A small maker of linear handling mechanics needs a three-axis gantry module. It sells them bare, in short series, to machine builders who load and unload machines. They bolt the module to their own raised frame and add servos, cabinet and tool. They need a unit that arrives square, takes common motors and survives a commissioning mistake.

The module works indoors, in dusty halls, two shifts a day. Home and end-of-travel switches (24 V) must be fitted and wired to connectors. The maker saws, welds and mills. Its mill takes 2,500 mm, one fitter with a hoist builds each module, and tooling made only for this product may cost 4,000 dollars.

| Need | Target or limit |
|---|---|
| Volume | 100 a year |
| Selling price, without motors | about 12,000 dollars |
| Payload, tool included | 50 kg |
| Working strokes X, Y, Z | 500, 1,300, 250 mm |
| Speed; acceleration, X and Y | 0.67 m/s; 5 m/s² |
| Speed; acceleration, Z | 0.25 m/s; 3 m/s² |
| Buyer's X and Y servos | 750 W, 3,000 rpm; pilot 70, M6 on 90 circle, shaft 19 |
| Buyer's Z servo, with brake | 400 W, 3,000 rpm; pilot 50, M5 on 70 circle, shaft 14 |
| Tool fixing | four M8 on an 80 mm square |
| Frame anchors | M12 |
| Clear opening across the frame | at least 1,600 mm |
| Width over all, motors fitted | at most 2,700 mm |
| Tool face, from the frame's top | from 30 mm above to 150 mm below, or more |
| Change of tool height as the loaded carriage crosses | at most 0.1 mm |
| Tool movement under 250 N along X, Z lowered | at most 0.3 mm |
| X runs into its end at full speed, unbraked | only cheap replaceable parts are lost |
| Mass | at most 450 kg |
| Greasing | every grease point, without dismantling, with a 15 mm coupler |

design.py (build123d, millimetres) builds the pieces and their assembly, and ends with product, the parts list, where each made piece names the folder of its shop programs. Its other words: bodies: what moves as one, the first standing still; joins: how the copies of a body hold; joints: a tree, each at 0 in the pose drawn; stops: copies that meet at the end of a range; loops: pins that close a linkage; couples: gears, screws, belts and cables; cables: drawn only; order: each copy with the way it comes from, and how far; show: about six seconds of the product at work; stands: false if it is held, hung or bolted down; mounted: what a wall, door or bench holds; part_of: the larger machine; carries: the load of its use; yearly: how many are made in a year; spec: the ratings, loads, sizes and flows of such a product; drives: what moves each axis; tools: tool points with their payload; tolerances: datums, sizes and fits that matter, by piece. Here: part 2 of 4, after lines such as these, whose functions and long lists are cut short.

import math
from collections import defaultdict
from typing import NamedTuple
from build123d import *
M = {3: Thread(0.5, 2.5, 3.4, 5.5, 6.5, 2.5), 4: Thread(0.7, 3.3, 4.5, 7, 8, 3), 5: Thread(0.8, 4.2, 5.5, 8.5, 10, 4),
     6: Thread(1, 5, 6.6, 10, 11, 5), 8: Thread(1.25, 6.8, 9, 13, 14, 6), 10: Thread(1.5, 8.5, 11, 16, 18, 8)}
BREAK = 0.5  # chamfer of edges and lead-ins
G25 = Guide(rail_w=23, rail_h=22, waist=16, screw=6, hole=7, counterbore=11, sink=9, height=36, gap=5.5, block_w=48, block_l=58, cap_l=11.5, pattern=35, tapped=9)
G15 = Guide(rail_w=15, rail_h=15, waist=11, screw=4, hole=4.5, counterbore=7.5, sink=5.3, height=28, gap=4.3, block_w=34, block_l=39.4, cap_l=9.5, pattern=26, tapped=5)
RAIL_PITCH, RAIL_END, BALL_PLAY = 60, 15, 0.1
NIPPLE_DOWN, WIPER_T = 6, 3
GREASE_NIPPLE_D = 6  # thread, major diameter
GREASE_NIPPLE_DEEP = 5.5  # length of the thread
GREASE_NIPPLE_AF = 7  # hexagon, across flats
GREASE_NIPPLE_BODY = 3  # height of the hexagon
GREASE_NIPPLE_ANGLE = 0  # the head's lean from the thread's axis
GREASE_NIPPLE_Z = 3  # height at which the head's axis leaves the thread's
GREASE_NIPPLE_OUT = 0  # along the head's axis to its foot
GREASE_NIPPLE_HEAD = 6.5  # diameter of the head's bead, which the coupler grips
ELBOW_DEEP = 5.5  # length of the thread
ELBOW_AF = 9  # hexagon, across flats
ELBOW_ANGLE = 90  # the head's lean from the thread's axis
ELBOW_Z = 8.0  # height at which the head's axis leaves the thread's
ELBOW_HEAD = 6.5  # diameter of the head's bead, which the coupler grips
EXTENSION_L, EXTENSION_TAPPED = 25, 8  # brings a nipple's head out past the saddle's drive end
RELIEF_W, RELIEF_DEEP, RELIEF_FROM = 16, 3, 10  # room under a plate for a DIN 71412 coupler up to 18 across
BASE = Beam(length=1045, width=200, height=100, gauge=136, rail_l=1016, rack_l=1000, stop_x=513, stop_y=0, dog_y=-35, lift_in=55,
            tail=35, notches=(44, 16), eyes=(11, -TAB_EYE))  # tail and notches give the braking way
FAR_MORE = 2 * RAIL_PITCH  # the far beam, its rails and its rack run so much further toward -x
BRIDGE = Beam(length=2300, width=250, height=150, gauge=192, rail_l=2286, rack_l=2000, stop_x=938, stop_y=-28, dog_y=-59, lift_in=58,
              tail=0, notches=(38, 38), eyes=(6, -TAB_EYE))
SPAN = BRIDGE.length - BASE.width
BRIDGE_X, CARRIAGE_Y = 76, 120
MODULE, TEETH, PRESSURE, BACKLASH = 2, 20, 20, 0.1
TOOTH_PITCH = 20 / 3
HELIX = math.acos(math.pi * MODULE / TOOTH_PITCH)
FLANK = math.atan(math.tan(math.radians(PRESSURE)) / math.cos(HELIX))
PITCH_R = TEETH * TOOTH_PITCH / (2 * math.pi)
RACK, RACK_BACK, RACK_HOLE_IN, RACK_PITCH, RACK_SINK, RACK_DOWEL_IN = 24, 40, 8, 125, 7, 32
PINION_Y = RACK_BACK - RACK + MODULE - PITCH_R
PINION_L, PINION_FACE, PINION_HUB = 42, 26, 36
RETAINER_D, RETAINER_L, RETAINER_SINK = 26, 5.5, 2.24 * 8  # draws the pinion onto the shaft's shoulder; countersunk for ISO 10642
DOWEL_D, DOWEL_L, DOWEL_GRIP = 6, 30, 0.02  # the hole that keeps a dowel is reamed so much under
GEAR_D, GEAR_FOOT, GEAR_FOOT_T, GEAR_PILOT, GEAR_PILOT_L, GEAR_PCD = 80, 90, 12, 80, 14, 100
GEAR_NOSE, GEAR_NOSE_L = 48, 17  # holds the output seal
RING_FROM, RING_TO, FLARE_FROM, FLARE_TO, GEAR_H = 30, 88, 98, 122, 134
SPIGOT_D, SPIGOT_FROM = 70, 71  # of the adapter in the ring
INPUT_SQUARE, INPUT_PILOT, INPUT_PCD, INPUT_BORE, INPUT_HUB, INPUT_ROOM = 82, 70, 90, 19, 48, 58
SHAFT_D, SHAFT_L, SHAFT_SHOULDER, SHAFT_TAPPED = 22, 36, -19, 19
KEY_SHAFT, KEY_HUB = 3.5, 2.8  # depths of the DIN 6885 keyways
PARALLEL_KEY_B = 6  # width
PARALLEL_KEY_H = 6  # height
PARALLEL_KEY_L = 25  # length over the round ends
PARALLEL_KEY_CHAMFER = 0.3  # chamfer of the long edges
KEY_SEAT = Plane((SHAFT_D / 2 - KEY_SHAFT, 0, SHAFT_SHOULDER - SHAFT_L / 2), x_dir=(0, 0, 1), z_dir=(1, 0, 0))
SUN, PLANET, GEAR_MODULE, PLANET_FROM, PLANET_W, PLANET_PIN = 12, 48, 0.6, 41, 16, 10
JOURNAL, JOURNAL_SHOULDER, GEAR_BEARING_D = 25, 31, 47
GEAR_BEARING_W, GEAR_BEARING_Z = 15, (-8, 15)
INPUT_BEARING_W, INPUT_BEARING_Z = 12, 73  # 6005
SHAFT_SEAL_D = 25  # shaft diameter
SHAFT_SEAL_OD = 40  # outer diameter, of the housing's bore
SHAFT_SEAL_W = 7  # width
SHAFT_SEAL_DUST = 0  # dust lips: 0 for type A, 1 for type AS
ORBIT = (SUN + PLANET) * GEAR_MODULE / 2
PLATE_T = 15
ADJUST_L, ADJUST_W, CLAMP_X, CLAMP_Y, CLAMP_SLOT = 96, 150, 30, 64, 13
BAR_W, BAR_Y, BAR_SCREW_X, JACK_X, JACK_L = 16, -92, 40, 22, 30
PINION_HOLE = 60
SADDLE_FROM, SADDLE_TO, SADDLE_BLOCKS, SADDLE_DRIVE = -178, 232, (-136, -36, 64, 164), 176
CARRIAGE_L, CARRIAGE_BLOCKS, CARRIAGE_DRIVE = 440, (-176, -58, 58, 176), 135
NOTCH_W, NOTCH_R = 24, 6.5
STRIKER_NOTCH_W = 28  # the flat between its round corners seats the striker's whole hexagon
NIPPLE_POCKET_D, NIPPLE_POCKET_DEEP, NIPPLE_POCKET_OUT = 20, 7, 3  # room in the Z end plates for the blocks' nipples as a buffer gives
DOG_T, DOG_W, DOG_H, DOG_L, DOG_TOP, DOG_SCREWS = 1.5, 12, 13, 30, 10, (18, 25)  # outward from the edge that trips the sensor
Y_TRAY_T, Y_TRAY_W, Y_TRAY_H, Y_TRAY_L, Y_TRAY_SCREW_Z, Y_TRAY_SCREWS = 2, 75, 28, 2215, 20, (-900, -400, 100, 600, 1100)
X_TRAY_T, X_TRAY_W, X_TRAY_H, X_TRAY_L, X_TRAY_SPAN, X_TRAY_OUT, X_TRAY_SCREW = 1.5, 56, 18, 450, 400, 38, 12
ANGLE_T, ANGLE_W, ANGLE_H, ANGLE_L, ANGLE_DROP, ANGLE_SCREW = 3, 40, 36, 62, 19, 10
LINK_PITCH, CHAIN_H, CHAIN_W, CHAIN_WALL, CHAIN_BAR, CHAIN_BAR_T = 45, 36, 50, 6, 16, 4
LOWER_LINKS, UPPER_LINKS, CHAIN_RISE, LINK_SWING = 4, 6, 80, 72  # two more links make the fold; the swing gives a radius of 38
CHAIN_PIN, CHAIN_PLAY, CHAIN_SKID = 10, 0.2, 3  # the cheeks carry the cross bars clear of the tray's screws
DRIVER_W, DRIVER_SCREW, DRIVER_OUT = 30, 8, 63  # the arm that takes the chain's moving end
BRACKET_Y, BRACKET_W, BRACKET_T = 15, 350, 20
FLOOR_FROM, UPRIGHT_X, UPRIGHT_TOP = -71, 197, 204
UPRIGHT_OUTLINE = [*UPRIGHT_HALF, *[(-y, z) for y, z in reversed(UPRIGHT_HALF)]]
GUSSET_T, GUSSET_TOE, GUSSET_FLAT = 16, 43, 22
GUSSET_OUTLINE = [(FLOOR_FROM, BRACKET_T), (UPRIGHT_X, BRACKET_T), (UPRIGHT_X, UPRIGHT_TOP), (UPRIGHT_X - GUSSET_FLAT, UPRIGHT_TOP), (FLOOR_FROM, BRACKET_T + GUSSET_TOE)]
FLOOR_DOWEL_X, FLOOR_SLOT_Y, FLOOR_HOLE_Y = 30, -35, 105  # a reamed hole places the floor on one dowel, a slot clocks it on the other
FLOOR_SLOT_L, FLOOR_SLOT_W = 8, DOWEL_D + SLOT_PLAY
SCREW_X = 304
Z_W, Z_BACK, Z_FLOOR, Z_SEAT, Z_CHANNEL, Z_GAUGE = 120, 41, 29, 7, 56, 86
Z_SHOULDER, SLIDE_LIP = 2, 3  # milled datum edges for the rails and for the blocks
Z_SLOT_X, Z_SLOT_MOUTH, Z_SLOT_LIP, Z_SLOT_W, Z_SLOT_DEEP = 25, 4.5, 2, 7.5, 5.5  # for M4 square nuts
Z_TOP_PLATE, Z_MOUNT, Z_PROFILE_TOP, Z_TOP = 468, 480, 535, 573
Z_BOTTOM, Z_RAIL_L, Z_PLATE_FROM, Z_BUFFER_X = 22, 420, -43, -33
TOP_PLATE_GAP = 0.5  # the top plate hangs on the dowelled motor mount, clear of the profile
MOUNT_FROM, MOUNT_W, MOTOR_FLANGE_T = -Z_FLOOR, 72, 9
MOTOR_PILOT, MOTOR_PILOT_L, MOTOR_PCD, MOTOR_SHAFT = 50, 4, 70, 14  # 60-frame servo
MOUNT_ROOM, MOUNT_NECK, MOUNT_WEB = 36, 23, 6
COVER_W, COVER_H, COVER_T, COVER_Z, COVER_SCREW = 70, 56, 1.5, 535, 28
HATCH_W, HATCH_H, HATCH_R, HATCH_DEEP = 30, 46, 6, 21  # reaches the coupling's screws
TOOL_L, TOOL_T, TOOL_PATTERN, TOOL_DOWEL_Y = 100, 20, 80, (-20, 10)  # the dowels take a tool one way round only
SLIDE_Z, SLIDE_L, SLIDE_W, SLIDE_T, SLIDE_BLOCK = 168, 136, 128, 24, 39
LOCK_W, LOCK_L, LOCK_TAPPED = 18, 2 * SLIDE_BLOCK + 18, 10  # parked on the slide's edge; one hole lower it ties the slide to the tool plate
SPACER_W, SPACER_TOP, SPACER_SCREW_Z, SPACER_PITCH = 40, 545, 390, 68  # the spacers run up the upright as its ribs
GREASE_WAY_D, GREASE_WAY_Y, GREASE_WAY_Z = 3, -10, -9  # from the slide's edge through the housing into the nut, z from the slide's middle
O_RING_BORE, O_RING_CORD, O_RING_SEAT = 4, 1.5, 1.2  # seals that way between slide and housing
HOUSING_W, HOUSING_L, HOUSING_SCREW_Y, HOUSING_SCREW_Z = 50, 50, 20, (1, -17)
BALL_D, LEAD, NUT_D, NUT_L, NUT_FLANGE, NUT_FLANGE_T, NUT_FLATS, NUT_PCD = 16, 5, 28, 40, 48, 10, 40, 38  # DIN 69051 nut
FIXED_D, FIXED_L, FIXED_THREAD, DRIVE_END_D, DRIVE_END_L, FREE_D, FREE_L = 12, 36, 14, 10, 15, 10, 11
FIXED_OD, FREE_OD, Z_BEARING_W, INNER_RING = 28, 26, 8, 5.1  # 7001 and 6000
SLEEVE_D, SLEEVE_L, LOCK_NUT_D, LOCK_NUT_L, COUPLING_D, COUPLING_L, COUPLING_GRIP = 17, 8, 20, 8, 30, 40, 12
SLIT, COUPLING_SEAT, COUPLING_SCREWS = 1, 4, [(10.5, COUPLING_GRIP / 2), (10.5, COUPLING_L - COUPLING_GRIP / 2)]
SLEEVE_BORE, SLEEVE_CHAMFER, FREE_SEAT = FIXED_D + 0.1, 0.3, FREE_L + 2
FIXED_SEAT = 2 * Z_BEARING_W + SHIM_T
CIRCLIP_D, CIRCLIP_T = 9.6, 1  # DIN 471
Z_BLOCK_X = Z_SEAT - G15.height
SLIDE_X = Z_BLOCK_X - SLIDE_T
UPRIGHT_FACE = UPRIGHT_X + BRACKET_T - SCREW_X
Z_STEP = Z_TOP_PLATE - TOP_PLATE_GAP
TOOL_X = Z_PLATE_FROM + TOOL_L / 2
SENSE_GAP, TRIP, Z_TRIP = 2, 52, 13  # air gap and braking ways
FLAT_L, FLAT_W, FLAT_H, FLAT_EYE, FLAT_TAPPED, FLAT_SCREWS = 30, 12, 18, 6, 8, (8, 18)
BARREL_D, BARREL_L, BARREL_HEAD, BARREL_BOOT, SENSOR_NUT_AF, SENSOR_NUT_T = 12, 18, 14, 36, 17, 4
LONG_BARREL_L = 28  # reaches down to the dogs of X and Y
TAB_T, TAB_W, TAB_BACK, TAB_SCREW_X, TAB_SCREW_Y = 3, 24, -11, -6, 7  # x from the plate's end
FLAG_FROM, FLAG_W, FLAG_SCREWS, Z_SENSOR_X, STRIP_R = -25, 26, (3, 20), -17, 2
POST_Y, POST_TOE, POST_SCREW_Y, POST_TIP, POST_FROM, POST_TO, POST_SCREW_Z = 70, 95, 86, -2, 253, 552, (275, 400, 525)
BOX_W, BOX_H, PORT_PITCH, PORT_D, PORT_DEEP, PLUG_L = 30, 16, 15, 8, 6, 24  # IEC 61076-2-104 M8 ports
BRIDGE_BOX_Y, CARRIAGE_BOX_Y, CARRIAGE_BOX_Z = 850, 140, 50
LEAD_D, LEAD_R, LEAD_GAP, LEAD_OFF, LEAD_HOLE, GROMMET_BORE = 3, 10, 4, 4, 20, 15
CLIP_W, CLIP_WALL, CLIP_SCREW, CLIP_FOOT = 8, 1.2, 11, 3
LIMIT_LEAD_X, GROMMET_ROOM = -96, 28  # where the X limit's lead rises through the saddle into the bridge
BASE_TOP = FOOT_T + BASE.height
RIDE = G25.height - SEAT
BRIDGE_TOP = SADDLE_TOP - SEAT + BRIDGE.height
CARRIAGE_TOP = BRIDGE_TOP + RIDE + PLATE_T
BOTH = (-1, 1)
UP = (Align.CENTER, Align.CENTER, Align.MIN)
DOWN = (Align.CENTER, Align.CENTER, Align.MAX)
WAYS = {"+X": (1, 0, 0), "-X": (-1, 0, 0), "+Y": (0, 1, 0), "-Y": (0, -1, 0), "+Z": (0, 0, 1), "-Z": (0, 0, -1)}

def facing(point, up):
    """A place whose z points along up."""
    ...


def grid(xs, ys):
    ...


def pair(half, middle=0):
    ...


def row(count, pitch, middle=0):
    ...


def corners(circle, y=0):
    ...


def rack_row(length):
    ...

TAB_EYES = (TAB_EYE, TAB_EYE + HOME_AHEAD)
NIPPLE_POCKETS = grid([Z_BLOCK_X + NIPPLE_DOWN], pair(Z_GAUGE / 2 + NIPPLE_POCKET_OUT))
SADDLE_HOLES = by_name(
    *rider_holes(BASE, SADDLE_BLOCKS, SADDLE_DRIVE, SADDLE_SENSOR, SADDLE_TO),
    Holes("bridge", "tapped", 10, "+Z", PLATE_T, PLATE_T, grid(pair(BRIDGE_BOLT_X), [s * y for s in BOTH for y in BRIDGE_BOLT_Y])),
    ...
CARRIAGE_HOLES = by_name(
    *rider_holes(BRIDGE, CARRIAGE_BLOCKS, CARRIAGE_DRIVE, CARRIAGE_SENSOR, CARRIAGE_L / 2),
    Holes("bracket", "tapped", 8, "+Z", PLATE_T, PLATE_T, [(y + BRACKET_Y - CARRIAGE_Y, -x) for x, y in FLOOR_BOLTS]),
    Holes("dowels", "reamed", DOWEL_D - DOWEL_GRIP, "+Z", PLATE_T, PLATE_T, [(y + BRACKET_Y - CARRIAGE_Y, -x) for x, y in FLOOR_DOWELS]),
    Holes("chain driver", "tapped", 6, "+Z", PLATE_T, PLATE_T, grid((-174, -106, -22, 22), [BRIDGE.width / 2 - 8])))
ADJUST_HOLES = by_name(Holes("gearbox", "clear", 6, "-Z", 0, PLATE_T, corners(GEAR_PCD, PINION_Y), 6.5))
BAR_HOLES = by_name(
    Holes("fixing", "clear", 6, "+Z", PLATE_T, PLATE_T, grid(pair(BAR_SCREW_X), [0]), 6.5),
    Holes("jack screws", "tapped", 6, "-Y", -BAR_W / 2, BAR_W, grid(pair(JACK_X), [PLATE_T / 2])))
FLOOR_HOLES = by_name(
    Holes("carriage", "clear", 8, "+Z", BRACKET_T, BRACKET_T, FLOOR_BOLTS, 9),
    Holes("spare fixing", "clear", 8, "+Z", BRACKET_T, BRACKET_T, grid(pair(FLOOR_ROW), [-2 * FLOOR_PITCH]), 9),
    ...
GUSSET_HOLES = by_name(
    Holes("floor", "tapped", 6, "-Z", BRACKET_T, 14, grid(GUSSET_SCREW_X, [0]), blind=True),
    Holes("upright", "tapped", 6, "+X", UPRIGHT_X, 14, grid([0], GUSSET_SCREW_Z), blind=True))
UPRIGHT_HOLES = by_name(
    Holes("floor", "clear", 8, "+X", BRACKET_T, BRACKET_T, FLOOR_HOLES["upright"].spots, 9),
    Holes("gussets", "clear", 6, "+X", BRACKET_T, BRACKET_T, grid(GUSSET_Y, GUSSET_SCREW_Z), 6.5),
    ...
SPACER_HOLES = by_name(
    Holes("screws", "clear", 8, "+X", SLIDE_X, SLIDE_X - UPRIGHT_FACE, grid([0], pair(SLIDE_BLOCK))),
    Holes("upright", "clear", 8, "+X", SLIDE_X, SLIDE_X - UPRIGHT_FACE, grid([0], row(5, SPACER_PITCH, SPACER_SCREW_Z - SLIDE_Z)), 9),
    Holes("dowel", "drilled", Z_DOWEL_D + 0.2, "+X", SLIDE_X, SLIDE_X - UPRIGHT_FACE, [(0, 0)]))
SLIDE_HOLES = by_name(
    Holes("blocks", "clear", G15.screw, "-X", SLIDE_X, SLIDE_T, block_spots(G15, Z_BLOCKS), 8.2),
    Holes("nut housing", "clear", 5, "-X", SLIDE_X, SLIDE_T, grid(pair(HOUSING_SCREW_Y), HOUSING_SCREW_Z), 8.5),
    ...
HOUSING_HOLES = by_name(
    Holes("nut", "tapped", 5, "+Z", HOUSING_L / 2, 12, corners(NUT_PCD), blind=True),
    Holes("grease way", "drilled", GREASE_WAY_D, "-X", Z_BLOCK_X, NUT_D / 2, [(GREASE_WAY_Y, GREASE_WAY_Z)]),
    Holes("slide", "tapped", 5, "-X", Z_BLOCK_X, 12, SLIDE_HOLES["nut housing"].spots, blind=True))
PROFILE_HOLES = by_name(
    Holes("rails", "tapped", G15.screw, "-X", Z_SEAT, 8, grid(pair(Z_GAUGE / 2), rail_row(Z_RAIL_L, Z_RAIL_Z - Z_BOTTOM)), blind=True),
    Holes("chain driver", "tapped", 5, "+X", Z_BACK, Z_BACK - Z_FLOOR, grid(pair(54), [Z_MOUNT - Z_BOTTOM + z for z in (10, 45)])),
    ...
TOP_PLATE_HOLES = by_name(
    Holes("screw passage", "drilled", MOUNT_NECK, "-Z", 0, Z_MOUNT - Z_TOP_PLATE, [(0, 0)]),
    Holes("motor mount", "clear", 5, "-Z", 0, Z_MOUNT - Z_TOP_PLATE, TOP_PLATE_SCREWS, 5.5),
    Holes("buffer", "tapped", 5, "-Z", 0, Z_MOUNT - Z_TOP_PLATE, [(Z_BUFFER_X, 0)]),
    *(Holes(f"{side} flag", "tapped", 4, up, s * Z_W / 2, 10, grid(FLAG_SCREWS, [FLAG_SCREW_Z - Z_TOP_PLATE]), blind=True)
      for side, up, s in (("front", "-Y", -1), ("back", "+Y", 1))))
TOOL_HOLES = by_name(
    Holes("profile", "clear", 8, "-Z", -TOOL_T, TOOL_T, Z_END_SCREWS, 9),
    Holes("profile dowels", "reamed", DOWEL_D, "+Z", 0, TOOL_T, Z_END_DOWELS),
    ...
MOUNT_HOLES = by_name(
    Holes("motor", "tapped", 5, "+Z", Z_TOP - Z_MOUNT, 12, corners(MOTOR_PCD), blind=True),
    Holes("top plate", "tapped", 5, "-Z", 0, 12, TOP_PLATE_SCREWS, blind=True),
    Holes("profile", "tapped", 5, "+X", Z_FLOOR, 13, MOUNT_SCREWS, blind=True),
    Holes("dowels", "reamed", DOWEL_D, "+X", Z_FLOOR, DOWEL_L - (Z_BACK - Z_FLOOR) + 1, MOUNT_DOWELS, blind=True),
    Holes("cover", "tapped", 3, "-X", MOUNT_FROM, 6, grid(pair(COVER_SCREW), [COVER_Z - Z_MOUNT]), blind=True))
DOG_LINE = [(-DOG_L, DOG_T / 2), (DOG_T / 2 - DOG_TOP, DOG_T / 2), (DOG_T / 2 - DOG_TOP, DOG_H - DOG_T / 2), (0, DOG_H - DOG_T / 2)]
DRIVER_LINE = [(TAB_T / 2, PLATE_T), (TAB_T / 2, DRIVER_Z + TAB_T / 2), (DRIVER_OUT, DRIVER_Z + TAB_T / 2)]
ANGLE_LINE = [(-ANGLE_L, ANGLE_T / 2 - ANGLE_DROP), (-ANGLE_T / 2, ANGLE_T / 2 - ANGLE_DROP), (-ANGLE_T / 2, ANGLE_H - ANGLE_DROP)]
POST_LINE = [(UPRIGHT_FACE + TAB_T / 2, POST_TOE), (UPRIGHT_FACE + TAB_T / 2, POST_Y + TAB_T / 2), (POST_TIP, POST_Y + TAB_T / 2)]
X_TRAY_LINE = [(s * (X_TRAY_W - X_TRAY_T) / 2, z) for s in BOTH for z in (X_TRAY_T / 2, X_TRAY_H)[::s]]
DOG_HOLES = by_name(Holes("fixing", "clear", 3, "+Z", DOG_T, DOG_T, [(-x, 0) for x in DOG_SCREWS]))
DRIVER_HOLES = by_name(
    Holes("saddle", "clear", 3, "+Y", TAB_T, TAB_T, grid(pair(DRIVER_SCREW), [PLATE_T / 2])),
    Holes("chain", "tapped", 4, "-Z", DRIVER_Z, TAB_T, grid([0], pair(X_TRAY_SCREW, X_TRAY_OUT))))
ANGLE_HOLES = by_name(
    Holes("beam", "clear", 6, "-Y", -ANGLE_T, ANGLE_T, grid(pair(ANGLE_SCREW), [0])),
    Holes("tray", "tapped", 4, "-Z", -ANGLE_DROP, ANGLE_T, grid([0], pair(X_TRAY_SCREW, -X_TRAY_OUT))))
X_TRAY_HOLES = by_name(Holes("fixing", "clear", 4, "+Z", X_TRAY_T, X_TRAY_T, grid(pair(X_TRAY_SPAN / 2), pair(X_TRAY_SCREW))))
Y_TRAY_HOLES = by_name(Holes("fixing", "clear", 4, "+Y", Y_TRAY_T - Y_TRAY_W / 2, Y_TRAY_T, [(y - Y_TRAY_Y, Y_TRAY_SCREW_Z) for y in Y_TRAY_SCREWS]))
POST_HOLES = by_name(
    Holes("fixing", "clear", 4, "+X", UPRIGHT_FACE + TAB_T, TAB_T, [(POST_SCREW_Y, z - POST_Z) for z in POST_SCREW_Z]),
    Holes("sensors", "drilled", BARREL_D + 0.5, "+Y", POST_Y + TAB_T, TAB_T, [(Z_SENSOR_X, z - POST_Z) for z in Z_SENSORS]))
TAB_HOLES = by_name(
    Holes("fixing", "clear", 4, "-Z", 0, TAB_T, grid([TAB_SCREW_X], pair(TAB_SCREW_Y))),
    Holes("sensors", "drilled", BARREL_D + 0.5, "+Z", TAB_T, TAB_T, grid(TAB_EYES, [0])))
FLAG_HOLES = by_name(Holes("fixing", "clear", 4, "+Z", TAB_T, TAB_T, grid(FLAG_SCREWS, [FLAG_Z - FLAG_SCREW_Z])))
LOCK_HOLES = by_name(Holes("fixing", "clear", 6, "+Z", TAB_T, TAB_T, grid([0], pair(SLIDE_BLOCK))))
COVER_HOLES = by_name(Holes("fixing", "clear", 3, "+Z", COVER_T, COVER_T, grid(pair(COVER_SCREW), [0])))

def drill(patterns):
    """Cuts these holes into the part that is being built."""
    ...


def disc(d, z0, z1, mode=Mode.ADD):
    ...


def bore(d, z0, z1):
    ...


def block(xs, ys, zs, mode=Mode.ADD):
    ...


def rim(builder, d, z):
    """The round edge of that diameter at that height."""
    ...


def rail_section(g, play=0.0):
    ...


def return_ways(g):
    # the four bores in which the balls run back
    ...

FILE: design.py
def make_block(g):
    with BuildPart() as body:
        block(pair(g.block_l / 2), pair(g.block_w / 2), (g.gap, g.height))
        chamfer(body.edges().filter_by(Axis.X), BREAK)
        extrude(rail_section(g, BALL_PLAY), amount=g.block_l, both=True, mode=Mode.SUBTRACT)
        extrude(return_ways(g), amount=g.block_l, both=True, mode=Mode.SUBTRACT)
        with GridLocations(g.pattern, g.pattern, 2, 2):
            bore(g.screw, g.height - g.tapped, g.height)
    return body.part


def make_block_caps(g):
    """The two ends that turn the balls round and wipe the rail, with the return tubes between them."""
    start, end = g.block_l / 2, g.block_l / 2 + g.cap_l
    with BuildPart() as caps:
        block((start, end - WIPER_T), pair(g.block_w / 2 - 0.5), (g.gap, g.height - 0.5))
        chamfer(caps.edges().filter_by(Axis.X), 1)
        block((end - WIPER_T, end), pair(g.block_w / 2 - 1.5), (g.gap, g.height - 1.5))
        extrude(rail_section(g, BALL_PLAY), amount=g.block_l, mode=Mode.SUBTRACT)
        with Locations(facing((end, 0, g.height - NIPPLE_DOWN), "+X")):
            bore(g.screw, -GREASE_NIPPLE_DEEP - 2, 0)
        with Locations(*[facing((end, y, 0.62 * g.rail_h), "+X") for y in pair((g.block_w + g.rail_w) / 4)]):  # heads of the wiper's screws
            disc(g.screw, 0, 1.5)
        extrude(return_ways(g), amount=start)
        mirror(about=Plane.YZ)
    return caps.part


def make_grease_nipple_nipple():
    lean = math.radians(GREASE_NIPPLE_ANGLE)
    along = (math.sin(lean), 0, math.cos(lean))
    with BuildPart() as nipple:
        Cylinder(GREASE_NIPPLE_D / 2, GREASE_NIPPLE_DEEP, align=(Align.CENTER, Align.CENTER, Align.MAX))
        chamfer(nipple.edges().group_by(Axis.Z)[0], 0.6)
        with BuildSketch():
            RegularPolygon(GREASE_NIPPLE_AF / 2, 6, major_radius=False, rotation=30)  # a flat faces +x
        extrude(amount=GREASE_NIPPLE_BODY)
        with BuildSketch(Plane(origin=(0, 0, GREASE_NIPPLE_Z), x_dir=(along[2], 0, -along[0]), z_dir=(0, -1, 0))):  # half the head
            f = GREASE_NIPPLE_OUT
            Polygon((0, 0), (3, 0), (3, f), (2.45, f + 1.4), (2.45, f + 2.8), (GREASE_NIPPLE_HEAD / 2, f + 3.8), (GREASE_NIPPLE_HEAD / 2, f + 4.9), (1.6, f + 7.5), (0, f + 7.5), align=None)
        revolve(axis=Axis((0, 0, GREASE_NIPPLE_Z), along))
        with Locations(Plane(origin=(0, 0, GREASE_NIPPLE_Z), x_dir=(along[2], 0, -along[0]), z_dir=along).offset(GREASE_NIPPLE_OUT + 7.5)):
            Cylinder(1, 1, mode=Mode.SUBTRACT)
            with Locations((0, 0, -0.9)):
                Sphere(0.9)  # the ball that closes it
        with Locations((0, 0, -GREASE_NIPPLE_DEEP)):
            Cylinder(1.25, GREASE_NIPPLE_DEEP + GREASE_NIPPLE_Z, align=(Align.CENTER, Align.CENTER, Align.MIN), mode=Mode.SUBTRACT)
    return nipple.part


def make_elbow_nipple(d, flats, body):
    lean = math.radians(ELBOW_ANGLE)
    along = (math.sin(lean), 0, math.cos(lean))
    with BuildPart() as nipple:
        Cylinder(d / 2, ELBOW_DEEP, align=(Align.CENTER, Align.CENTER, Align.MAX))
        chamfer(nipple.edges().group_by(Axis.Z)[0], 0.6)
        with BuildSketch():
            RegularPolygon(flats / 2, 6, major_radius=False, rotation=30)  # a flat faces +x
        extrude(amount=body)
        with BuildSketch(Plane(origin=(0, 0, ELBOW_Z), x_dir=(along[2], 0, -along[0]), z_dir=(0, -1, 0))):  # half the head
            f = flats / 2
            Polygon((0, 0), (3, 0), (3, f), (2.45, f + 1.4), (2.45, f + 2.8), (ELBOW_HEAD / 2, f + 3.8), (ELBOW_HEAD / 2, f + 4.9), (1.6, f + 7.5), (0, f + 7.5), align=None)
        revolve(axis=Axis((0, 0, ELBOW_Z), along))
        with Locations(Plane(origin=(0, 0, ELBOW_Z), x_dir=(along[2], 0, -along[0]), z_dir=along).offset(f + 7.5)):
            Cylinder(1, 1, mode=Mode.SUBTRACT)
            with Locations((0, 0, -0.9)):
                Sphere(0.9)  # the ball that closes it
        with Locations((0, 0, -ELBOW_DEEP)):
            Cylinder(d / 5, ELBOW_DEEP + ELBOW_Z, align=(Align.CENTER, Align.CENTER, Align.MIN), mode=Mode.SUBTRACT)
    return nipple.part


def make_nipple_extension():
    with BuildPart() as extension:
        with BuildSketch():
            RegularPolygon(ELBOW_AF / 2, 6, major_radius=False)
        extrude(amount=EXTENSION_L)
        disc(GREASE_NIPPLE_D, -GREASE_NIPPLE_DEEP, 0)
        chamfer(rim(extension, GREASE_NIPPLE_D, -GREASE_NIPPLE_DEEP), BREAK)
        bore(GREASE_NIPPLE_D, EXTENSION_L - EXTENSION_TAPPED, EXTENSION_L)
        bore(GREASE_WAY_D, -GREASE_NIPPLE_DEEP, EXTENSION_L)
    return extension.part


def make_rack(length):
    """Right-handed. Its back lies on y = 0, its teeth face -y; at half height a gap stands at x = 0."""
    tip, root, lean = -RACK, 2.25 * MODULE - RACK, RACK * math.tan(HELIX)
    land, base = (TOOTH_PITCH / 4 + rise * math.tan(FLANK) for rise in (-MODULE, 1.25 * MODULE))
    teeth = [(x + dx, y) for x in row(round(length / TOOTH_PITCH), TOOTH_PITCH) for dx, y in ((-base, root), (-land, tip), (land, tip), (base, root))]
    with BuildPart() as rack:
        with BuildSketch(Plane.XY.shift_origin((-lean / 2, 0, 0))):
            Polygon((-length / 2, 0), (-length / 2, root), *teeth, (length / 2, root), (length / 2, 0), align=None)
        extrude(amount=RACK / math.cos(HELIX), dir=(math.sin(HELIX), 0, math.cos(HELIX)))
        chamfer(rack.edges().sort_by(SortBy.LENGTH)[-2:], 1)
        with Locations(*[(x, -RACK_HOLE_IN, RACK) for x in rack_row(length)]):
            CounterBoreHole(G25.hole / 2, M[6].counterbore / 2, RACK_SINK, RACK)
        with Locations(*grid(pair(length / 2 - RACK_DOWEL_IN), [-RACK_HOLE_IN])):
            bore(DOWEL_D, 0, RACK)
    return rack.part


def make_pinion():
    """Left-handed, on z = 0, where a tooth points along +y."""
    base, tip, root = PITCH_R * math.cos(FLANK), PITCH_R + MODULE, PITCH_R - 1.25 * MODULE

    def on_flank(r, tooth, side):
        roll = math.acos(base / max(r, base))
        half = (TOOTH_PITCH / 2 - BACKLASH) / (2 * PITCH_R) + math.tan(FLANK) - FLANK - math.tan(roll) + roll
        angle = 2 * math.pi * tooth / TEETH + side * half
        return (r * math.cos(angle), r * math.sin(angle))

    with BuildSketch() as wheel:
        with BuildLine():
            for k in range(TEETH):
                for side in BOTH:
                    Line(on_flank(root, k, side), on_flank(base, k, side))
                    ThreePointArc(*(on_flank(r, k, side) for r in (base, PITCH_R, tip)))
                Line(on_flank(tip, k, -1), on_flank(tip, k, 1))
                Line(on_flank(root, k, 1), on_flank(root, k + 1, -1))
        make_face()
    with BuildPart() as pinion:
        add(Solid.extrude_linear_with_rotation(wheel.face(), (0, 0, 0), (0, 0, PINION_FACE), -math.degrees(PINION_FACE * math.tan(HELIX) / PITCH_R)))
        disc(PINION_HUB, PINION_FACE, PINION_L)
        bore(SHAFT_D, 0, PINION_L)
        chamfer(rim(pinion, SHAFT_D, PINION_L), BREAK)
        block((0, SHAFT_D / 2 + KEY_HUB), pair(PARALLEL_KEY_B / 2), (0, PINION_L), Mode.SUBTRACT)
        bore(RETAINER_D + 0.4, 0, RETAINER_L)
    return pinion.part


def make_pinion_retainer():
    with BuildPart() as retainer:
        disc(RETAINER_D, 0, RETAINER_L)
        chamfer(retainer.edges().filter_by(GeomType.CIRCLE), SLEEVE_CHAMFER)
        with Locations((0, 0, RETAINER_L)):
            CounterSinkHole(M[8].clear / 2, RETAINER_SINK / 2, counter_sink_angle=90)
    return retainer.part


def make_parallel_key_key():
    with BuildPart() as key:
        with BuildSketch():
            SlotOverall(PARALLEL_KEY_L, PARALLEL_KEY_B)
        extrude(amount=PARALLEL_KEY_H)
        chamfer(key.faces().sort_by(Axis.Z)[0].edges() + key.faces().sort_by(Axis.Z)[-1].edges(), PARALLEL_KEY_CHAMFER)
    return key.part


def make_gearbox_housing():
    with BuildPart() as housing:
        with BuildSketch():
            RectangleRounded(GEAR_FOOT, GEAR_FOOT, 8)
        extrude(amount=GEAR_FOOT_T)
        disc(GEAR_D, GEAR_FOOT_T, RING_FROM)
        disc(GEAR_PILOT - 0.04, -GEAR_PILOT_L, 0)
        chamfer(rim(housing, GEAR_PILOT - 0.04, -GEAR_PILOT_L), BREAK)
        disc(GEAR_NOSE, -GEAR_NOSE_L, 0)
        bore(SHAFT_SEAL_OD, -GEAR_NOSE_L, RING_FROM)
        for z in GEAR_BEARING_Z:
            bore(GEAR_BEARING_D, z, z + GEAR_BEARING_W)
        with Locations(*corners(GEAR_PCD)):
            bore(6, 0, GEAR_FOOT_T)
    return housing.part


def make_gearbox_ring():
    with BuildPart() as ring:
        disc(GEAR_D, RING_FROM, RING_TO)
        chamfer(ring.edges().filter_by(GeomType.CIRCLE), BREAK)
        bore(SPIGOT_D, SPIGOT_FROM, RING_TO)
        bore((SUN + 2 * PLANET) * GEAR_MODULE, RING_FROM, RING_TO)  # ring, planets and sun at their pitch circles
    return ring.part


def make_gearbox_adapter():
    with BuildPart() as adapter:
        with BuildSketch(Plane.XZ):
            wide = INPUT_SQUARE * 0.7
            Polygon((0, RING_TO), (GEAR_D / 2, RING_TO), (GEAR_D / 2, FLARE_FROM), (wide, FLARE_TO), (wide, GEAR_H), (0, GEAR_H), align=None)
        revolve(axis=Axis.Z)
        with BuildSketch():
            RectangleRounded(INPUT_SQUARE, INPUT_SQUARE, 4)
        extrude(amount=GEAR_H, mode=Mode.INTERSECT)
        disc(SPIGOT_D, SPIGOT_FROM, RING_TO)
        bore(INPUT_PILOT, GEAR_H - 5, GEAR_H)
        bore(INPUT_ROOM, FLARE_FROM, GEAR_H)
        bore(SHAFT_SEAL_OD, SPIGOT_FROM, FLARE_FROM)
        bore(GEAR_BEARING_D, SPIGOT_FROM, INPUT_BEARING_Z + INPUT_BEARING_W)
        with BuildSketch(Plane.XY.offset(GEAR_H)):  # cored pockets on each side of the corner bosses
            for start in pair(22):
                with PolarLocations(31, 4, start):
                    Circle(8.5)
        extrude(amount=-14, mode=Mode.SUBTRACT)
        with Locations(*corners(INPUT_PCD)):
            bore(6, GEAR_H - 12, GEAR_H)
        with Locations(facing((17, 0, FLARE_FROM + 14), "+Y")):  # for the key of the clamp screw
            bore(9, 0, INPUT_SQUARE)
    return adapter.part


def make_gearbox_carrier():
    end, top = SHAFT_SHOULDER - SHAFT_L, PLANET_FROM + PLANET_W
    with BuildPart() as carrier:
        disc(SHAFT_D - 0.02, end, SHAFT_SHOULDER)
        chamfer(rim(carrier, SHAFT_D - 0.02, end), 1)
        disc(JOURNAL, SHAFT_SHOULDER, RING_FROM)
        disc(JOURNAL_SHOULDER, GEAR_BEARING_Z[0] - 2, GEAR_BEARING_Z[0])  # the ring that preloads the bearings is one with the shaft
        disc(JOURNAL_SHOULDER, RING_FROM, RING_FROM + 2)
        disc(2 * (ORBIT + PLANET_PIN), RING_FROM + 2, PLANET_FROM - 0.2)
        with PolarLocations(ORBIT, 3):
            disc(PLANET_PIN - 0.06, PLANET_FROM - 0.2, top + 0.2)
        disc(2 * (ORBIT + PLANET_PIN), top + 0.2, top + 6)
        bore(ORBIT, top, top + 6)
        bore(8, end, end + SHAFT_TAPPED)
        with BuildSketch(KEY_SEAT):
            SlotOverall(PARALLEL_KEY_L, PARALLEL_KEY_B)
        extrude(amount=PARALLEL_KEY_H, mode=Mode.SUBTRACT)
    return carrier.part


def make_gearbox_planet():
    with BuildPart() as planet:
        disc(PLANET * GEAR_MODULE - 0.2, PLANET_FROM, PLANET_FROM + PLANET_W)
        bore(PLANET_PIN, PLANET_FROM, PLANET_FROM + PLANET_W)
    return planet.part


def make_gearbox_sun():
    top, shoulder = GEAR_H - 8, INPUT_BEARING_Z + INPUT_BEARING_W
    with BuildPart() as sun:
        disc(SUN * GEAR_MODULE, PLANET_FROM, SPIGOT_FROM)
        disc(JOURNAL_SHOULDER, SPIGOT_FROM, INPUT_BEARING_Z)
        disc(JOURNAL, SPIGOT_FROM, FLARE_FROM + 2)
        disc(JOURNAL_SHOULDER, shoulder, shoulder + 2)
        disc(INPUT_HUB, FLARE_FROM + 2, top)
        bore(INPUT_BORE, top - 32, top)
        bore(INPUT_BORE + 7, top - 1, top)
        chamfer(rim(sun, INPUT_HUB, top), 1)
        block((0, INPUT_HUB), pair(0.75), (FLARE_FROM + 6, top), Mode.SUBTRACT)  # the clamp's slit
        with Locations(facing((17, 0, FLARE_FROM + 14), "+Y")):
            bore(9, 8, INPUT_HUB)
            disc(5, -1, 1)
    return sun.part


def make_shaft_seal_seal():
    r, h, w = SHAFT_SEAL_D / 2, (SHAFT_SEAL_OD - SHAFT_SEAL_D) / 2, SHAFT_SEAL_W  # h is the room between shaft and housing
    ring = [(0.93, 0), (1, 0.1), (1, 0.9), (0.93, 1), (0.76, 1), (0.72, 0.95), (0.72, 0.28)]
    # the lip presses on the shaft at 0.72 of the width: steep (50 deg) on the oil side, shallow (30 deg) on the air side
    lip = [(0.3, 0.28), (0.25, 0.42), (0.3, 0.56), (0.3, 0.76), (0.36, 0.8), (0.36, 0.88), (0.3, 0.95), (0.23, 0.95), (-0.05, 0.72), (0.205, 0.28), (0.22, 0)]
    with BuildPart() as seal:
        with BuildSketch(Plane.XZ):
            with BuildLine():
                Polyline(*[(r + a * h, b * w) for a, b in ring], *[(r + a * w, b * w) for a, b in lip], close=True)
            make_face()
            with Locations((r + 0.34 * w, 0.66 * w)):
                Circle(0.07 * w)  # the garter spring, in its groove, a little to the air side of the edge
            if SHAFT_SEAL_DUST:
                with BuildLine():
                    Polyline(*[(r + a * w, b * w) for a, b in [(0.25, 0.02), (0.25, 0.2), (0, 0.1), (0, 0.04)]], close=True)
                make_face()
        revolve(axis=Axis.Z)
    return seal.part


def make_ring(inside, outside, width):
    """A bearing ring or a washer."""
    with BuildPart() as ring:
        disc(outside, 0, width)
        bore(inside, 0, width)
    return ring.part


# ---------------------------------------------------------------- saddles, carriage and bracket


def rider_outline(beam, start, end, back_w=NOTCH_W):
    """Corners (x, y, radius) of a plate on that beam, with a notch for the stop in each end."""
    half, (right, left) = beam.width / 2, pair(NOTCH_W / 2, beam.stop_y)
    back, front = start + beam.notches[0], end - beam.notches[1]
    back_right, back_left = pair(back_w / 2, beam.stop_y)
    return [(start, -half, 0), (end, -half, 0), (end, right, 0), (front, right, NOTCH_R), (front, left, NOTCH_R), (end, left, 0),
            (end, half, 0), (start, half, 0), (start, back_left, 0), (back, back_left, NOTCH_R), (back, back_right, NOTCH_R), (start, back_right, 0)]


def reliefs(beam, blocks):
    """The inner ends of the grooves over the angled nipples of the two middle blocks."""
    out = G25.block_l / 2 + G25.cap_l + ELBOW_Z
    return grid((blocks[1] - out, blocks[2] + out), pair(beam.gauge / 2 + RELIEF_FROM))


SADDLE_OUTLINE, SADDLE_RELIEFS = rider_outline(BASE, SADDLE_FROM, SADDLE_TO, STRIKER_NOTCH_W), reliefs(BASE, SADDLE_BLOCKS)
SADDLE_OPENINGS = [(SADDLE_DRIVE, PINION_Y, PINION_HOLE), (LIMIT_LEAD_X, BASE.dog_y, GROMMET_ROOM)]
CARRIAGE_OUTLINE, CARRIAGE_RELIEFS = rider_outline(BRIDGE, *pair(CARRIAGE_L / 2)), reliefs(BRIDGE, CARRIAGE_BLOCKS)
CARRIAGE_OPENINGS = [(CARRIAGE_DRIVE, PINION_Y, PINION_HOLE)]


def rider_plate(outline, openings, grooves, holes):
    with BuildPart() as plate:
        with BuildSketch() as plan:
            Polygon(*[(x, y) for x, y, _ in outline], align=None)
            fillet([plan.vertices().sort_by_distance((x, y, 0))[0] for x, y, radius in outline if radius], NOTCH_R)
            for x, y, d in openings:
                with Locations((x, y)):
                    Circle(d / 2, mode=Mode.SUBTRACT)
        extrude(amount=PLATE_T)
        with BuildSketch():
            for x, y in grooves:  # each runs out through the plate's edge
                SlotCenterPoint((x, 2 * y), (x, y), RELIEF_W)
        extrude(amount=RELIEF_DEEP, mode=Mode.SUBTRACT)
        drill(holes)
    return plate.part


def make_saddle():
    return rider_plate(SADDLE_OUTLINE, SADDLE_OPENINGS, SADDLE_RELIEFS, SADDLE_HOLES)


def make_carriage_plate():
    return rider_plate(CARRIAGE_OUTLINE, CARRIAGE_OPENINGS, CARRIAGE_RELIEFS, CARRIAGE_HOLES)


def make_gearbox_plate():
    with BuildPart() as plate:
        with BuildSketch():
            Rectangle(ADJUST_L, ADJUST_W)
            with Locations((0, PINION_Y)):
                Circle(GEAR_PILOT / 2, mode=Mode.SUBTRACT)
            with GridLocations(2 * CLAMP_X, 2 * CLAMP_Y, 2, 2):
                SlotOverall(CLAMP_SLOT, M[8].clear, rotation=90, mode=Mode.SUBTRACT)
        extrude(amount=PLATE_T)
        chamfer(rim(plate, GEAR_PILOT, PLATE_T), BREAK)
        drill(ADJUST_HOLES)
    return plate.part


def make_push_bar():
    with BuildPart() as bar:
        Box(ADJUST_L, BAR_W, PLATE_T, align=UP)
        drill(BAR_HOLES)
    return bar.part


def make_bracket_floor():
    with BuildPart() as floor:
        block((FLOOR_FROM, UPRIGHT_X), pair(BRACKET_W / 2), (0, BRACKET_T))
        drill(FLOOR_HOLES)
        with BuildSketch():
            with Locations((FLOOR_DOWEL_X, FLOOR_SLOT_Y)):
                SlotOverall(FLOOR_SLOT_L, FLOOR_SLOT_W, rotation=90)
        extrude(amount=BRACKET_T, mode=Mode.SUBTRACT)
        chamfer(floor.edges(Select.LAST).group_by(Axis.Z)[0] + rim(floor, DOWEL_D, 0), BREAK)  # the dowels enter from below
    return floor.part

def make_gusset():
    with BuildPart() as gusset:
        with BuildSketch(Plane.XZ):
            Polygon(*GUSSET_OUTLINE, align=None)
        extrude(amount=GUSSET_T / 2, both=True)
        drill(GUSSET_HOLES)
    return gusset.part


def make_upright():
    with BuildPart() as upright:
        with BuildSketch(Plane.YZ):
            Polygon(*UPRIGHT_OUTLINE, align=None)
        extrude(amount=BRACKET_T)
        drill(UPRIGHT_HOLES)
    return upright.part


# ---------------------------------------------------------------- Z module


def make_z_spacer():
    with BuildPart() as spacer:
        block((UPRIGHT_FACE, SLIDE_X), pair(SPACER_W / 2), (-SLIDE_L / 2, SPACER_TOP - SLIDE_Z))
        drill(SPACER_HOLES)
    return spacer.part


def make_z_slide():
    with BuildPart() as slide:
        block((SLIDE_X, Z_BLOCK_X), pair(SLIDE_W / 2), pair(SLIDE_L / 2))
        block((Z_BLOCK_X, Z_BLOCK_X + SLIDE_LIP), ((Z_GAUGE + G15.block_w) / 2, SLIDE_W / 2), pair(SLIDE_L / 2))
        drill(SLIDE_HOLES)
    return slide.part


def make_nut_housing():
    with BuildPart() as housing:
        Box(-2 * Z_BLOCK_X, HOUSING_W, HOUSING_L)
        Hole(NUT_D / 2)
        chamfer(rim(housing, NUT_D, HOUSING_L / 2), BREAK)
        with Locations(*HOUSING_HOLES["grease way"].seats()):
            bore(O_RING_BORE + 2 * O_RING_CORD, -O_RING_SEAT, 0)
        drill(HOUSING_HOLES)
    return housing.part


def z_section():
    """As extruded, with stock on the rail seats."""
    front = Z_SEAT - Z_SHOULDER
    with BuildSketch() as section:
        with Locations((front, 0)):
            Rectangle(Z_BACK - front, Z_W, align=(Align.MIN, Align.CENTER))
            RectangleRounded(2 * (Z_FLOOR - front), Z_CHANNEL, 2, mode=Mode.SUBTRACT)
        with Locations(*grid([Z_SLOT_X], pair(Z_W / 2))):
            Rectangle(Z_SLOT_MOUTH, 2 * Z_SLOT_LIP + 1, mode=Mode.SUBTRACT)
        with Locations(*grid([Z_SLOT_X], pair((Z_W - Z_SLOT_LIP - Z_SLOT_DEEP) / 2))):
            RectangleRounded(Z_SLOT_W, Z_SLOT_DEEP - Z_SLOT_LIP, 0.5, mode=Mode.SUBTRACT)
    return section.sketch


def make_z_profile():
    dowels = PROFILE_HOLES["end dowels"]
    with BuildPart() as profile:
        extrude(z_section(), amount=Z_PROFILE_TOP - Z_BOTTOM)
        for s in BOTH:
            block((0, Z_SEAT), sorted((s * (Z_GAUGE - G15.rail_w) / 2, s * Z_W / 2)), (0, Z_PROFILE_TOP - Z_BOTTOM), Mode.SUBTRACT)
        block((0, Z_FLOOR), pair(Z_W / 2), (Z_STEP - Z_BOTTOM, Z_PROFILE_TOP - Z_BOTTOM), Mode.SUBTRACT)
        drill(PROFILE_HOLES)
        with Locations(*dowels.seats(lift=-dowels.depth - dowels.spare)):  # reamed down to the drill's point
            bore(dowels.d, 0, dowels.spare)
            Cone(0, dowels.core / 2, 0.3 * dowels.core, align=DOWN, mode=Mode.SUBTRACT)
    return profile.part


def make_z_top_plate():
    """Clamps the fixed bearings' outer rings and carries the upper buffer."""
    with BuildPart() as plate:
        block((Z_PLATE_FROM, Z_FLOOR - TOP_PLATE_GAP), pair(Z_W / 2), (0, Z_MOUNT - Z_TOP_PLATE))
        with Locations(*NIPPLE_POCKETS):
            bore(NIPPLE_POCKET_D, 0, NIPPLE_POCKET_DEEP)
        drill(TOP_PLATE_HOLES)
    return plate.part


def make_tool_plate():
    with BuildPart() as plate:
        block(pair(TOOL_L / 2, TOOL_X), pair(SLIDE_W / 2), (-TOOL_T, 0))  # as wide as the slide, so that the lock lies flat on both
        bore(FREE_OD, -FREE_SEAT, 0)
        chamfer(rim(plate, FREE_OD, 0), BREAK)
        with Locations(*NIPPLE_POCKETS):
            bore(NIPPLE_POCKET_D, -NIPPLE_POCKET_DEEP, 0)
        drill(TOOL_HOLES)
    return plate.part


def make_motor_mount():
    top = Z_TOP - Z_MOUNT
    with BuildPart() as mount:
        block((MOUNT_FROM, Z_FLOOR), pair(MOUNT_W / 2), (0, top))
        block(pair(MOUNT_W / 2), pair(MOUNT_W / 2), (top - MOTOR_FLANGE_T, top))
        bore(FIXED_OD, 0, FIXED_SEAT)
        bore(MOUNT_NECK, 0, top)
        bore(MOUNT_ROOM, FIXED_SEAT + MOUNT_WEB, top)
        bore(MOTOR_PILOT, top - MOTOR_PILOT_L, top)
        chamfer([*rim(mount, FIXED_OD, 0), *rim(mount, MOTOR_PILOT, top)], BREAK)
        with BuildSketch(Plane.YZ.offset(MOUNT_FROM)):
            with Locations((0, COVER_Z - Z_MOUNT)):
                RectangleRounded(HATCH_W, HATCH_H, HATCH_R)
        extrude(amount=HATCH_DEEP, mode=Mode.SUBTRACT)
        drill(MOUNT_HOLES)
    return mount.part


def make_bearing_sleeve():
    with BuildPart() as sleeve:
        disc(SLEEVE_D, 0, SLEEVE_L)
        chamfer(sleeve.edges().filter_by(GeomType.CIRCLE), SLEEVE_CHAMFER)
        bore(SLEEVE_BORE, 0, SLEEVE_L)
    return sleeve.part


def make_ball_screw():
    """The shoulder for the fixed bearings lies on z = 0, the ball thread below it."""
    end = Z_BOTTOM - Z_MOUNT
    with BuildPart() as screw:
        disc(BALL_D, end, 0)
        disc(FIXED_D, 0, FIXED_L)
        disc(DRIVE_END_D, FIXED_L, FIXED_L + DRIVE_END_L)
        disc(FREE_D, end - Z_BEARING_W, end)
        disc(CIRCLIP_D, end - FREE_L + 1, end)
        disc(FREE_D, end - FREE_L, end - Z_BEARING_W - CIRCLIP_T - 0.1)
        chamfer([*rim(screw, FREE_D, end - FREE_L), *rim(screw, FIXED_D, FIXED_L), *rim(screw, DRIVE_END_D, FIXED_L + DRIVE_END_L)], BREAK)
    return screw.part


def make_ball_nut():
    with BuildPart() as nut:
        with BuildSketch():
            Circle(NUT_FLANGE / 2)
            Rectangle(NUT_FLATS, NUT_FLANGE, mode=Mode.INTERSECT)
            with Locations(*corners(NUT_PCD), *grid([0], pair(NUT_PCD / 2))):
                Circle(M[5].clear / 2, mode=Mode.SUBTRACT)
        extrude(amount=NUT_FLANGE_T)
        disc(NUT_D - 0.04, -NUT_L, 0)
        chamfer(rim(nut, NUT_D - 0.04, -NUT_L), 0.8)
        bore(BALL_D + 0.2, -NUT_L, NUT_FLANGE_T)
        with Locations((0, 0, GREASE_WAY_Z - HOUSING_L / 2)):  # grease goes round this groove and through the hole to the balls
            Torus(NUT_D / 2 + 1, 2, mode=Mode.SUBTRACT)
        with Locations(facing((0, 0, GREASE_WAY_Z - HOUSING_L / 2), "-X")):
            bore(2, 0, NUT_D)
    return nut.part


def make_lock_nut():
    with BuildPart() as nut:
        disc(LOCK_NUT_D, 0, LOCK_NUT_L)
        chamfer(nut.edges().filter_by(GeomType.CIRCLE), BREAK)
        bore(FIXED_D, 0, LOCK_NUT_L)
        with PolarLocations(LOCK_NUT_D / 2, 4):
            Box(3, 3, LOCK_NUT_L, align=UP, mode=Mode.SUBTRACT)
    return nut.part


def make_coupling():
    with BuildPart() as coupling:
        disc(COUPLING_D, 0, COUPLING_GRIP + 2)
        disc(COUPLING_D - 2, 0, COUPLING_L)
        disc(COUPLING_D, COUPLING_L - COUPLING_GRIP - 2, COUPLING_L)
        bore(DRIVE_END_D, 0, COUPLING_L)
        bore(MOTOR_SHAFT, COUPLING_GRIP + 2, COUPLING_L)
        for y, z in COUPLING_SCREWS:  # each hub is slit, with a clamp screw across the slit
            block(pair(SLIT / 2), (0, COUPLING_D), pair(COUPLING_GRIP / 2 + 2, z), Mode.SUBTRACT)
            with Locations(facing((0, y, z), "-X")):
                bore(M[4].head + 0.4, COUPLING_SEAT, COUPLING_D)
                bore(M[4].clear, 0, COUPLING_D)
                bore(4, -COUPLING_D, 0)
    return coupling.part


def make_circlip():
    with BuildPart() as clip:
        with BuildSketch():
            with Locations((0, 0.4)):
                Circle(CIRCLIP_D / 2 + 1.4)
            with Locations((0, -5)):
                RectangleRounded(8.4, 5, 1)
            Circle(CIRCLIP_D / 2, mode=Mode.SUBTRACT)
            Rectangle(2.4, CIRCLIP_D, align=(Align.CENTER, Align.MAX), mode=Mode.SUBTRACT)
            with Locations(*grid(pair(2.7), [-6])):
                Circle(0.75, mode=Mode.SUBTRACT)
        extrude(amount=CIRCLIP_T)
    return clip.part


# ---------------------------------------------------------------- sheet pieces and trays


def folded(plane, line, thickness, width, holes):
    with BuildPart() as sheet:
        with BuildSketch(plane):
            with BuildLine():
                FilletPolyline(*line, radius=1.5 * thickness)
            trace(line_width=thickness)
        extrude(amount=width / 2, both=True)
        tips = [plane.from_local_coords((*end, side)) for end in (line[0], line[-1]) for side in pair(width / 2)]
        fillet([min(sheet.edges(), key=lambda edge: (edge.center() - tip).length) for tip in tips], STRIP_R)
        drill(holes)
    return sheet.part


def make_dog():
    return folded(Plane.XZ, DOG_LINE, DOG_T, DOG_W, DOG_HOLES)


def make_chain_driver():
    return folded(Plane.YZ, DRIVER_LINE, TAB_T, DRIVER_W, DRIVER_HOLES)


def make_tray_bracket():
    return folded(Plane.YZ, ANGLE_LINE, ANGLE_T, ANGLE_W, ANGLE_HOLES)


def make_x_tray():
    return folded(Plane.YZ, X_TRAY_LINE, X_TRAY_T, X_TRAY_L, X_TRAY_HOLES)


def make_y_tray():
    """A length of aluminium channel."""
    with BuildPart() as tray:
        with BuildSketch(Plane.YZ):
            Rectangle(Y_TRAY_W, Y_TRAY_H, align=(Align.CENTER, Align.MIN))
            with Locations((0, Y_TRAY_T)):
                Rectangle(Y_TRAY_W - 2 * Y_TRAY_T, Y_TRAY_H, align=(Align.CENTER, Align.MIN), mode=Mode.SUBTRACT)
        extrude(amount=Y_TRAY_L / 2, both=True)
        drill(Y_TRAY_HOLES)
    return tray.part


def make_sensor_post():
    return folded(Plane.XY, POST_LINE, TAB_T, POST_TO - POST_FROM, POST_HOLES)


def strip(xs, width, thickness, holes):
    with BuildPart() as sheet:
        with BuildSketch():
            with Locations((sum(xs) / 2, 0)):
                RectangleRounded(xs[1] - xs[0], width, STRIP_R)
        extrude(amount=thickness)
        drill(holes)
    return sheet.part


def make_sensor_tab():
    return strip((TAB_BACK, TAB_EYES[1] + TAB_W / 2), TAB_W, TAB_T, TAB_HOLES)


def make_z_flag():
    return strip((FLAG_FROM, Z_FLOOR), FLAG_W, TAB_T, FLAG_HOLES)


def make_z_lock():
    return strip(pair(LOCK_W / 2), LOCK_L, TAB_T, LOCK_HOLES)


def make_coupling_cover():
    return strip(pair(COVER_W / 2), COVER_H, COVER_T, COVER_HOLES)


# ---------------------------------------------------------------- chain, sensors and fasteners


def chain_cheek(pins, ends_of_link):
    """A link's side view, less the room in which its neighbours swing about these pins."""
    with BuildSketch(Plane.XZ) as cheek:
        with Locations((LINK_PITCH / 2, 0)):
            SlotCenterToCenter(LINK_PITCH, CHAIN_H)
        for x in {0, LINK_PITCH} - set(ends_of_link):  # an end bracket is square where it is screwed down
            with Locations((x, 0)):
                Rectangle(CHAIN_H, CHAIN_H)
        for x, swing in grid(pins, (0, LINK_SWING)):
            with Locations(Pos(x, 0) * Rot(0, 0, swing if x else 180 - swing) * Pos(LINK_PITCH / 2, 0)):
                SlotCenterToCenter(LINK_PITCH, CHAIN_H + 2 * CHAIN_PLAY, mode=Mode.SUBTRACT)
    return cheek.sketch


def chain_member(pins, eyes):
    """Along x, folding toward +z."""
    inside, half, joints = CHAIN_W / 2 - CHAIN_WALL, (CHAIN_WALL - CHAIN_PLAY) / 2, pins + eyes
    layers = [(chain_cheek(eyes, joints), inside, half), (chain_cheek(joints, joints), inside, CHAIN_WALL), (chain_cheek(pins, joints), CHAIN_W / 2 - half, half)]
    with BuildPart() as link:
        for outline, y, thickness in layers:
            extrude(Pos(0, -y, 0) * outline, amount=thickness, dir=WAYS["-Y"])
        for x in pins:
            with Locations(facing((x, -inside, 0), "-Y")):
                disc(CHAIN_PIN - CHAIN_PLAY, 0, CHAIN_WALL)
        for x in eyes:
            with Locations(facing((x, -inside, 0), "-Y")):
                bore(CHAIN_PIN, 0, CHAIN_WALL)
        mirror(about=Plane.XZ)
        if len(joints) == 2:
            with Locations(*[(LINK_PITCH / 2, 0, z) for z in (CHAIN_SKID - CHAIN_H / 2, CHAIN_H / 2 - CHAIN_BAR_T)]):
                Box(CHAIN_BAR, 2 * inside, CHAIN_BAR_T, align=UP)
        else:
            with Locations((LINK_PITCH - joints[0], 0, -CHAIN_H / 2)):
                Box(CHAIN_H, 2 * inside, CHAIN_BAR_T, align=UP)
                with GridLocations(0, 2 * X_TRAY_SCREW, 1, 2):
                    bore(M[4].clear, 0, CHAIN_BAR_T)
    return link.part


def make_cable_chain_inner_link():
    return chain_member([0, LINK_PITCH], [])


def make_cable_chain_outer_link():
    return chain_member([], [0, LINK_PITCH])


def make_chain_fixed_end():
    return chain_member([], [LINK_PITCH])


def make_chain_moving_end():
    return chain_member([0], [])


def make_flat_sensor():
    """Hangs under z = 0 with its eye at the origin; the lead leaves toward +x."""
    with BuildPart() as sensor:
        block((-FLAT_EYE, FLAT_L - FLAT_EYE), pair(FLAT_W / 2), (-FLAT_H, 0))
        fillet(sensor.edges().filter_by(Axis.Z), 1)
        with Locations(*grid(FLAT_SCREWS, [0])):
            bore(3, -FLAT_TAPPED, 0)
    return sensor.part


def make_barrel_sensor(length):
    """Its face lies on z = 0; the lead leaves its angled head toward +x."""
    with BuildPart() as sensor:
        disc(BARREL_D, 0, length)
        disc(BARREL_HEAD, length, length + BARREL_HEAD)
        fillet(rim(sensor, BARREL_HEAD, length + BARREL_HEAD), 1.5)
        with Locations(facing((0, 0, length + BARREL_HEAD / 2), "+X")):
            disc(10, 0, BARREL_BOOT)
    return sensor.part


def make_junction_box(ports):
    half = (ports / 2 + 1) * PORT_PITCH
    with BuildPart() as box:
        with BuildSketch():
            RectangleRounded(2 * half, BOX_W, 4)
        extrude(amount=BOX_H)
        with GridLocations(PORT_PITCH, 0, ports, 1):
            bore(PORT_D, BOX_H - PORT_DEEP - 2, BOX_H)
        with GridLocations((ports + 1) * PORT_PITCH, 0, 2, 1):
            bore(M[4].clear, 0, BOX_H)
        with Locations(facing((half, 0, BOX_H / 2), "+X")):  # IEC 61076-2-101 M12 trunk connector, with its key
            disc(12, 0, 14)
            bore(9, 4, 14)
            block(pair(0.7), (3.5, 5), (4, 13))
    return box.part


def make_sensor_plug():
    with BuildPart() as plug:
        disc(PORT_D, -PORT_DEEP, 0)
        disc(10, 0, 7)
        disc(9, 7, 18)
        disc(5.5, 18, PLUG_L)
    return plug.part


def make_grommet(wall):
    with BuildPart() as grommet:
        disc(LEAD_HOLE + 6, 0, 2)
        disc(LEAD_HOLE, -wall, 0)
        with Locations((0, 0, -wall)):
            Cone(LEAD_HOLE / 2 - 0.5, LEAD_HOLE / 2 + 0.8, 3, align=DOWN)
        Hole(GROMMET_BORE / 2)
    return grommet.part


def make_lead_clip():
    """The leads run along y over the origin; the screw stands toward +x."""
    half = LEAD_GAP + LEAD_D / 2
    with BuildPart() as clip:
        block(pair(half + CLIP_WALL), pair(CLIP_W / 2), (0, LEAD_OFF + LEAD_D / 2 + CLIP_WALL))
        block((0, CLIP_SCREW + CLIP_W / 2), pair(CLIP_W / 2), (0, CLIP_FOOT))
        block(pair(half), pair(CLIP_W), pair(LEAD_D / 2, LEAD_OFF), Mode.SUBTRACT)
        block((-CLIP_SCREW, 0), pair(CLIP_W), pair(LEAD_D / 3, LEAD_OFF), Mode.SUBTRACT)  # the leads are pushed in from the side
        with Locations((CLIP_SCREW, 0)):
            bore(M[3].clear, 0, CLIP_FOOT)
    return clip.part


def make_screw(d, length, button=False):
    """ISO 4762 cap screw, or ISO 7380 button head."""
    head, high = (1.9 * d, 0.55 * d) if button else (M[d].head, d)
    with BuildPart() as screw:
        with BuildSketch(Plane.XZ):
            edge, crown = (0.2 * high, 0.45 * d) if button else (0.9 * high, 0.45 * head)
            Polygon((0, -length), (0.4 * d, -length), (d / 2, 0.1 * d - length), (d / 2, 0), (head / 2, 0), (head / 2, edge), (crown, high), (0, high), align=None)
        revolve(axis=Axis.Z)
        with BuildSketch(Plane.XY.offset(high)):
            RegularPolygon((M[d].key - 0.5 * button) / 2, 6, major_radius=False)
        extrude(amount=-0.55 * high, mode=Mode.SUBTRACT)
    return screw.part


def make_countersunk_screw(d, length):
    """ISO 10642; the top of its head lies on z = 0."""
    with BuildPart() as screw:
        with BuildSketch(Plane.XZ):
            Polygon((0, -length), (0.4 * d, -length), (d / 2, 0.1 * d - length), (d / 2, -0.62 * d), (1.12 * d, 0), (0, 0), align=None)
        revolve(axis=Axis.Z)
        with BuildSketch():
            RegularPolygon((M[d].key - 1) / 2, 6, major_radius=False)
        extrude(amount=-0.4 * d, mode=Mode.SUBTRACT)
    return screw.part


def make_o_ring():
    with BuildPart() as ring:
        Torus((O_RING_BORE + O_RING_CORD) / 2, O_RING_CORD / 2)
    return ring.part


def make_dowel(d, length):
    with BuildPart() as dowel:
        disc(d, 0, length)
        chamfer(dowel.edges().filter_by(GeomType.CIRCLE), 0.6)
    return dowel.part


def make_nut(d, flats, thickness):
    with BuildPart() as nut:
        with BuildSketch():
            RegularPolygon(flats / 2, 6, major_radius=False)
            Circle(d / 2, mode=Mode.SUBTRACT)
        extrude(amount=thickness)
    return nut.part


# ---------------------------------------------------------------- where each copy goes, in the order of assembly

PLACES, BODIES = defaultdict(list), defaultdict(list, base=[])
JOINS, HINGES, LOOPS, COUPLES, CABLES = [], [], [], [], []

NEAR, FAR = Pos(0, -SPAN / 2, BASE_TOP), Pos(-FAR_MORE / 2, SPAN / 2, BASE_TOP)  # their +x ends stand abreast
NEAR_SADDLE, FAR_SADDLE = (Pos(BRIDGE_X, y, BASE_TOP + RIDE) for y in pair(SPAN / 2))
ON_BRIDGE = Pos(BRIDGE_X, 0, BRIDGE_TOP) * Rot(0, 0, 90)
ON_CARRIAGE = ON_BRIDGE * Pos(CARRIAGE_Y, 0, RIDE)
ON_BRACKET = Pos(BRIDGE_X, BRACKET_Y, CARRIAGE_TOP)
ON_UPRIGHT = ON_BRACKET * Pos(UPRIGHT_X, 0, 0)
BRIDGE_BOX = ON_BRIDGE * facing((BRIDGE_BOX_Y, -BRIDGE.width / 2, -BRIDGE.height / 2), "-Y")
CARRIAGE_BOX = ON_UPRIGHT * facing((BRACKET_T, CARRIAGE_BOX_Y, CARRIAGE_BOX_Z), "+X") * Rot(0, 0, 90)
BARREL_BACK = DOG_H + SENSE_GAP + LONG_BARREL_L - RIDE  # from a sensor's sheet to its head


def on_screw(z):
    return Pos(BRIDGE_X + SCREW_X, BRACKET_Y, z)


def spot(frame, *point):
    return [round(v, 4) for v in (frame * Pos(*point)).position]


def way(frame, name="+Z"):
    return [round(b - a, 3) for a, b in zip(spot(frame, 0, 0, 0), spot(frame, *WAYS[name]))]


def copies(piece, body, *places):
    """Places copies of a piece on a body, and gives their names."""
    names = [f"{piece}-{len(PLACES[piece]) + k + 1}" for k in range(len(places))]
    PLACES[piece] += places
    BODIES[body] += names
    return names


def put(names, source="+Z", travel=60):
    return {"put": names, "from": list(WAYS[source]) if isinstance(source, str) else source, "travel": travel}


def fit(piece, body, *places, travel=60):
    """A step for copies that come in along their own z."""
    return put(copies(piece, body, *places), way(places[0]), travel)


def group(name, steps, source="+Z", travel=200):
    return [{"group": name, "steps": steps}, put(["@" + name], source, travel)]
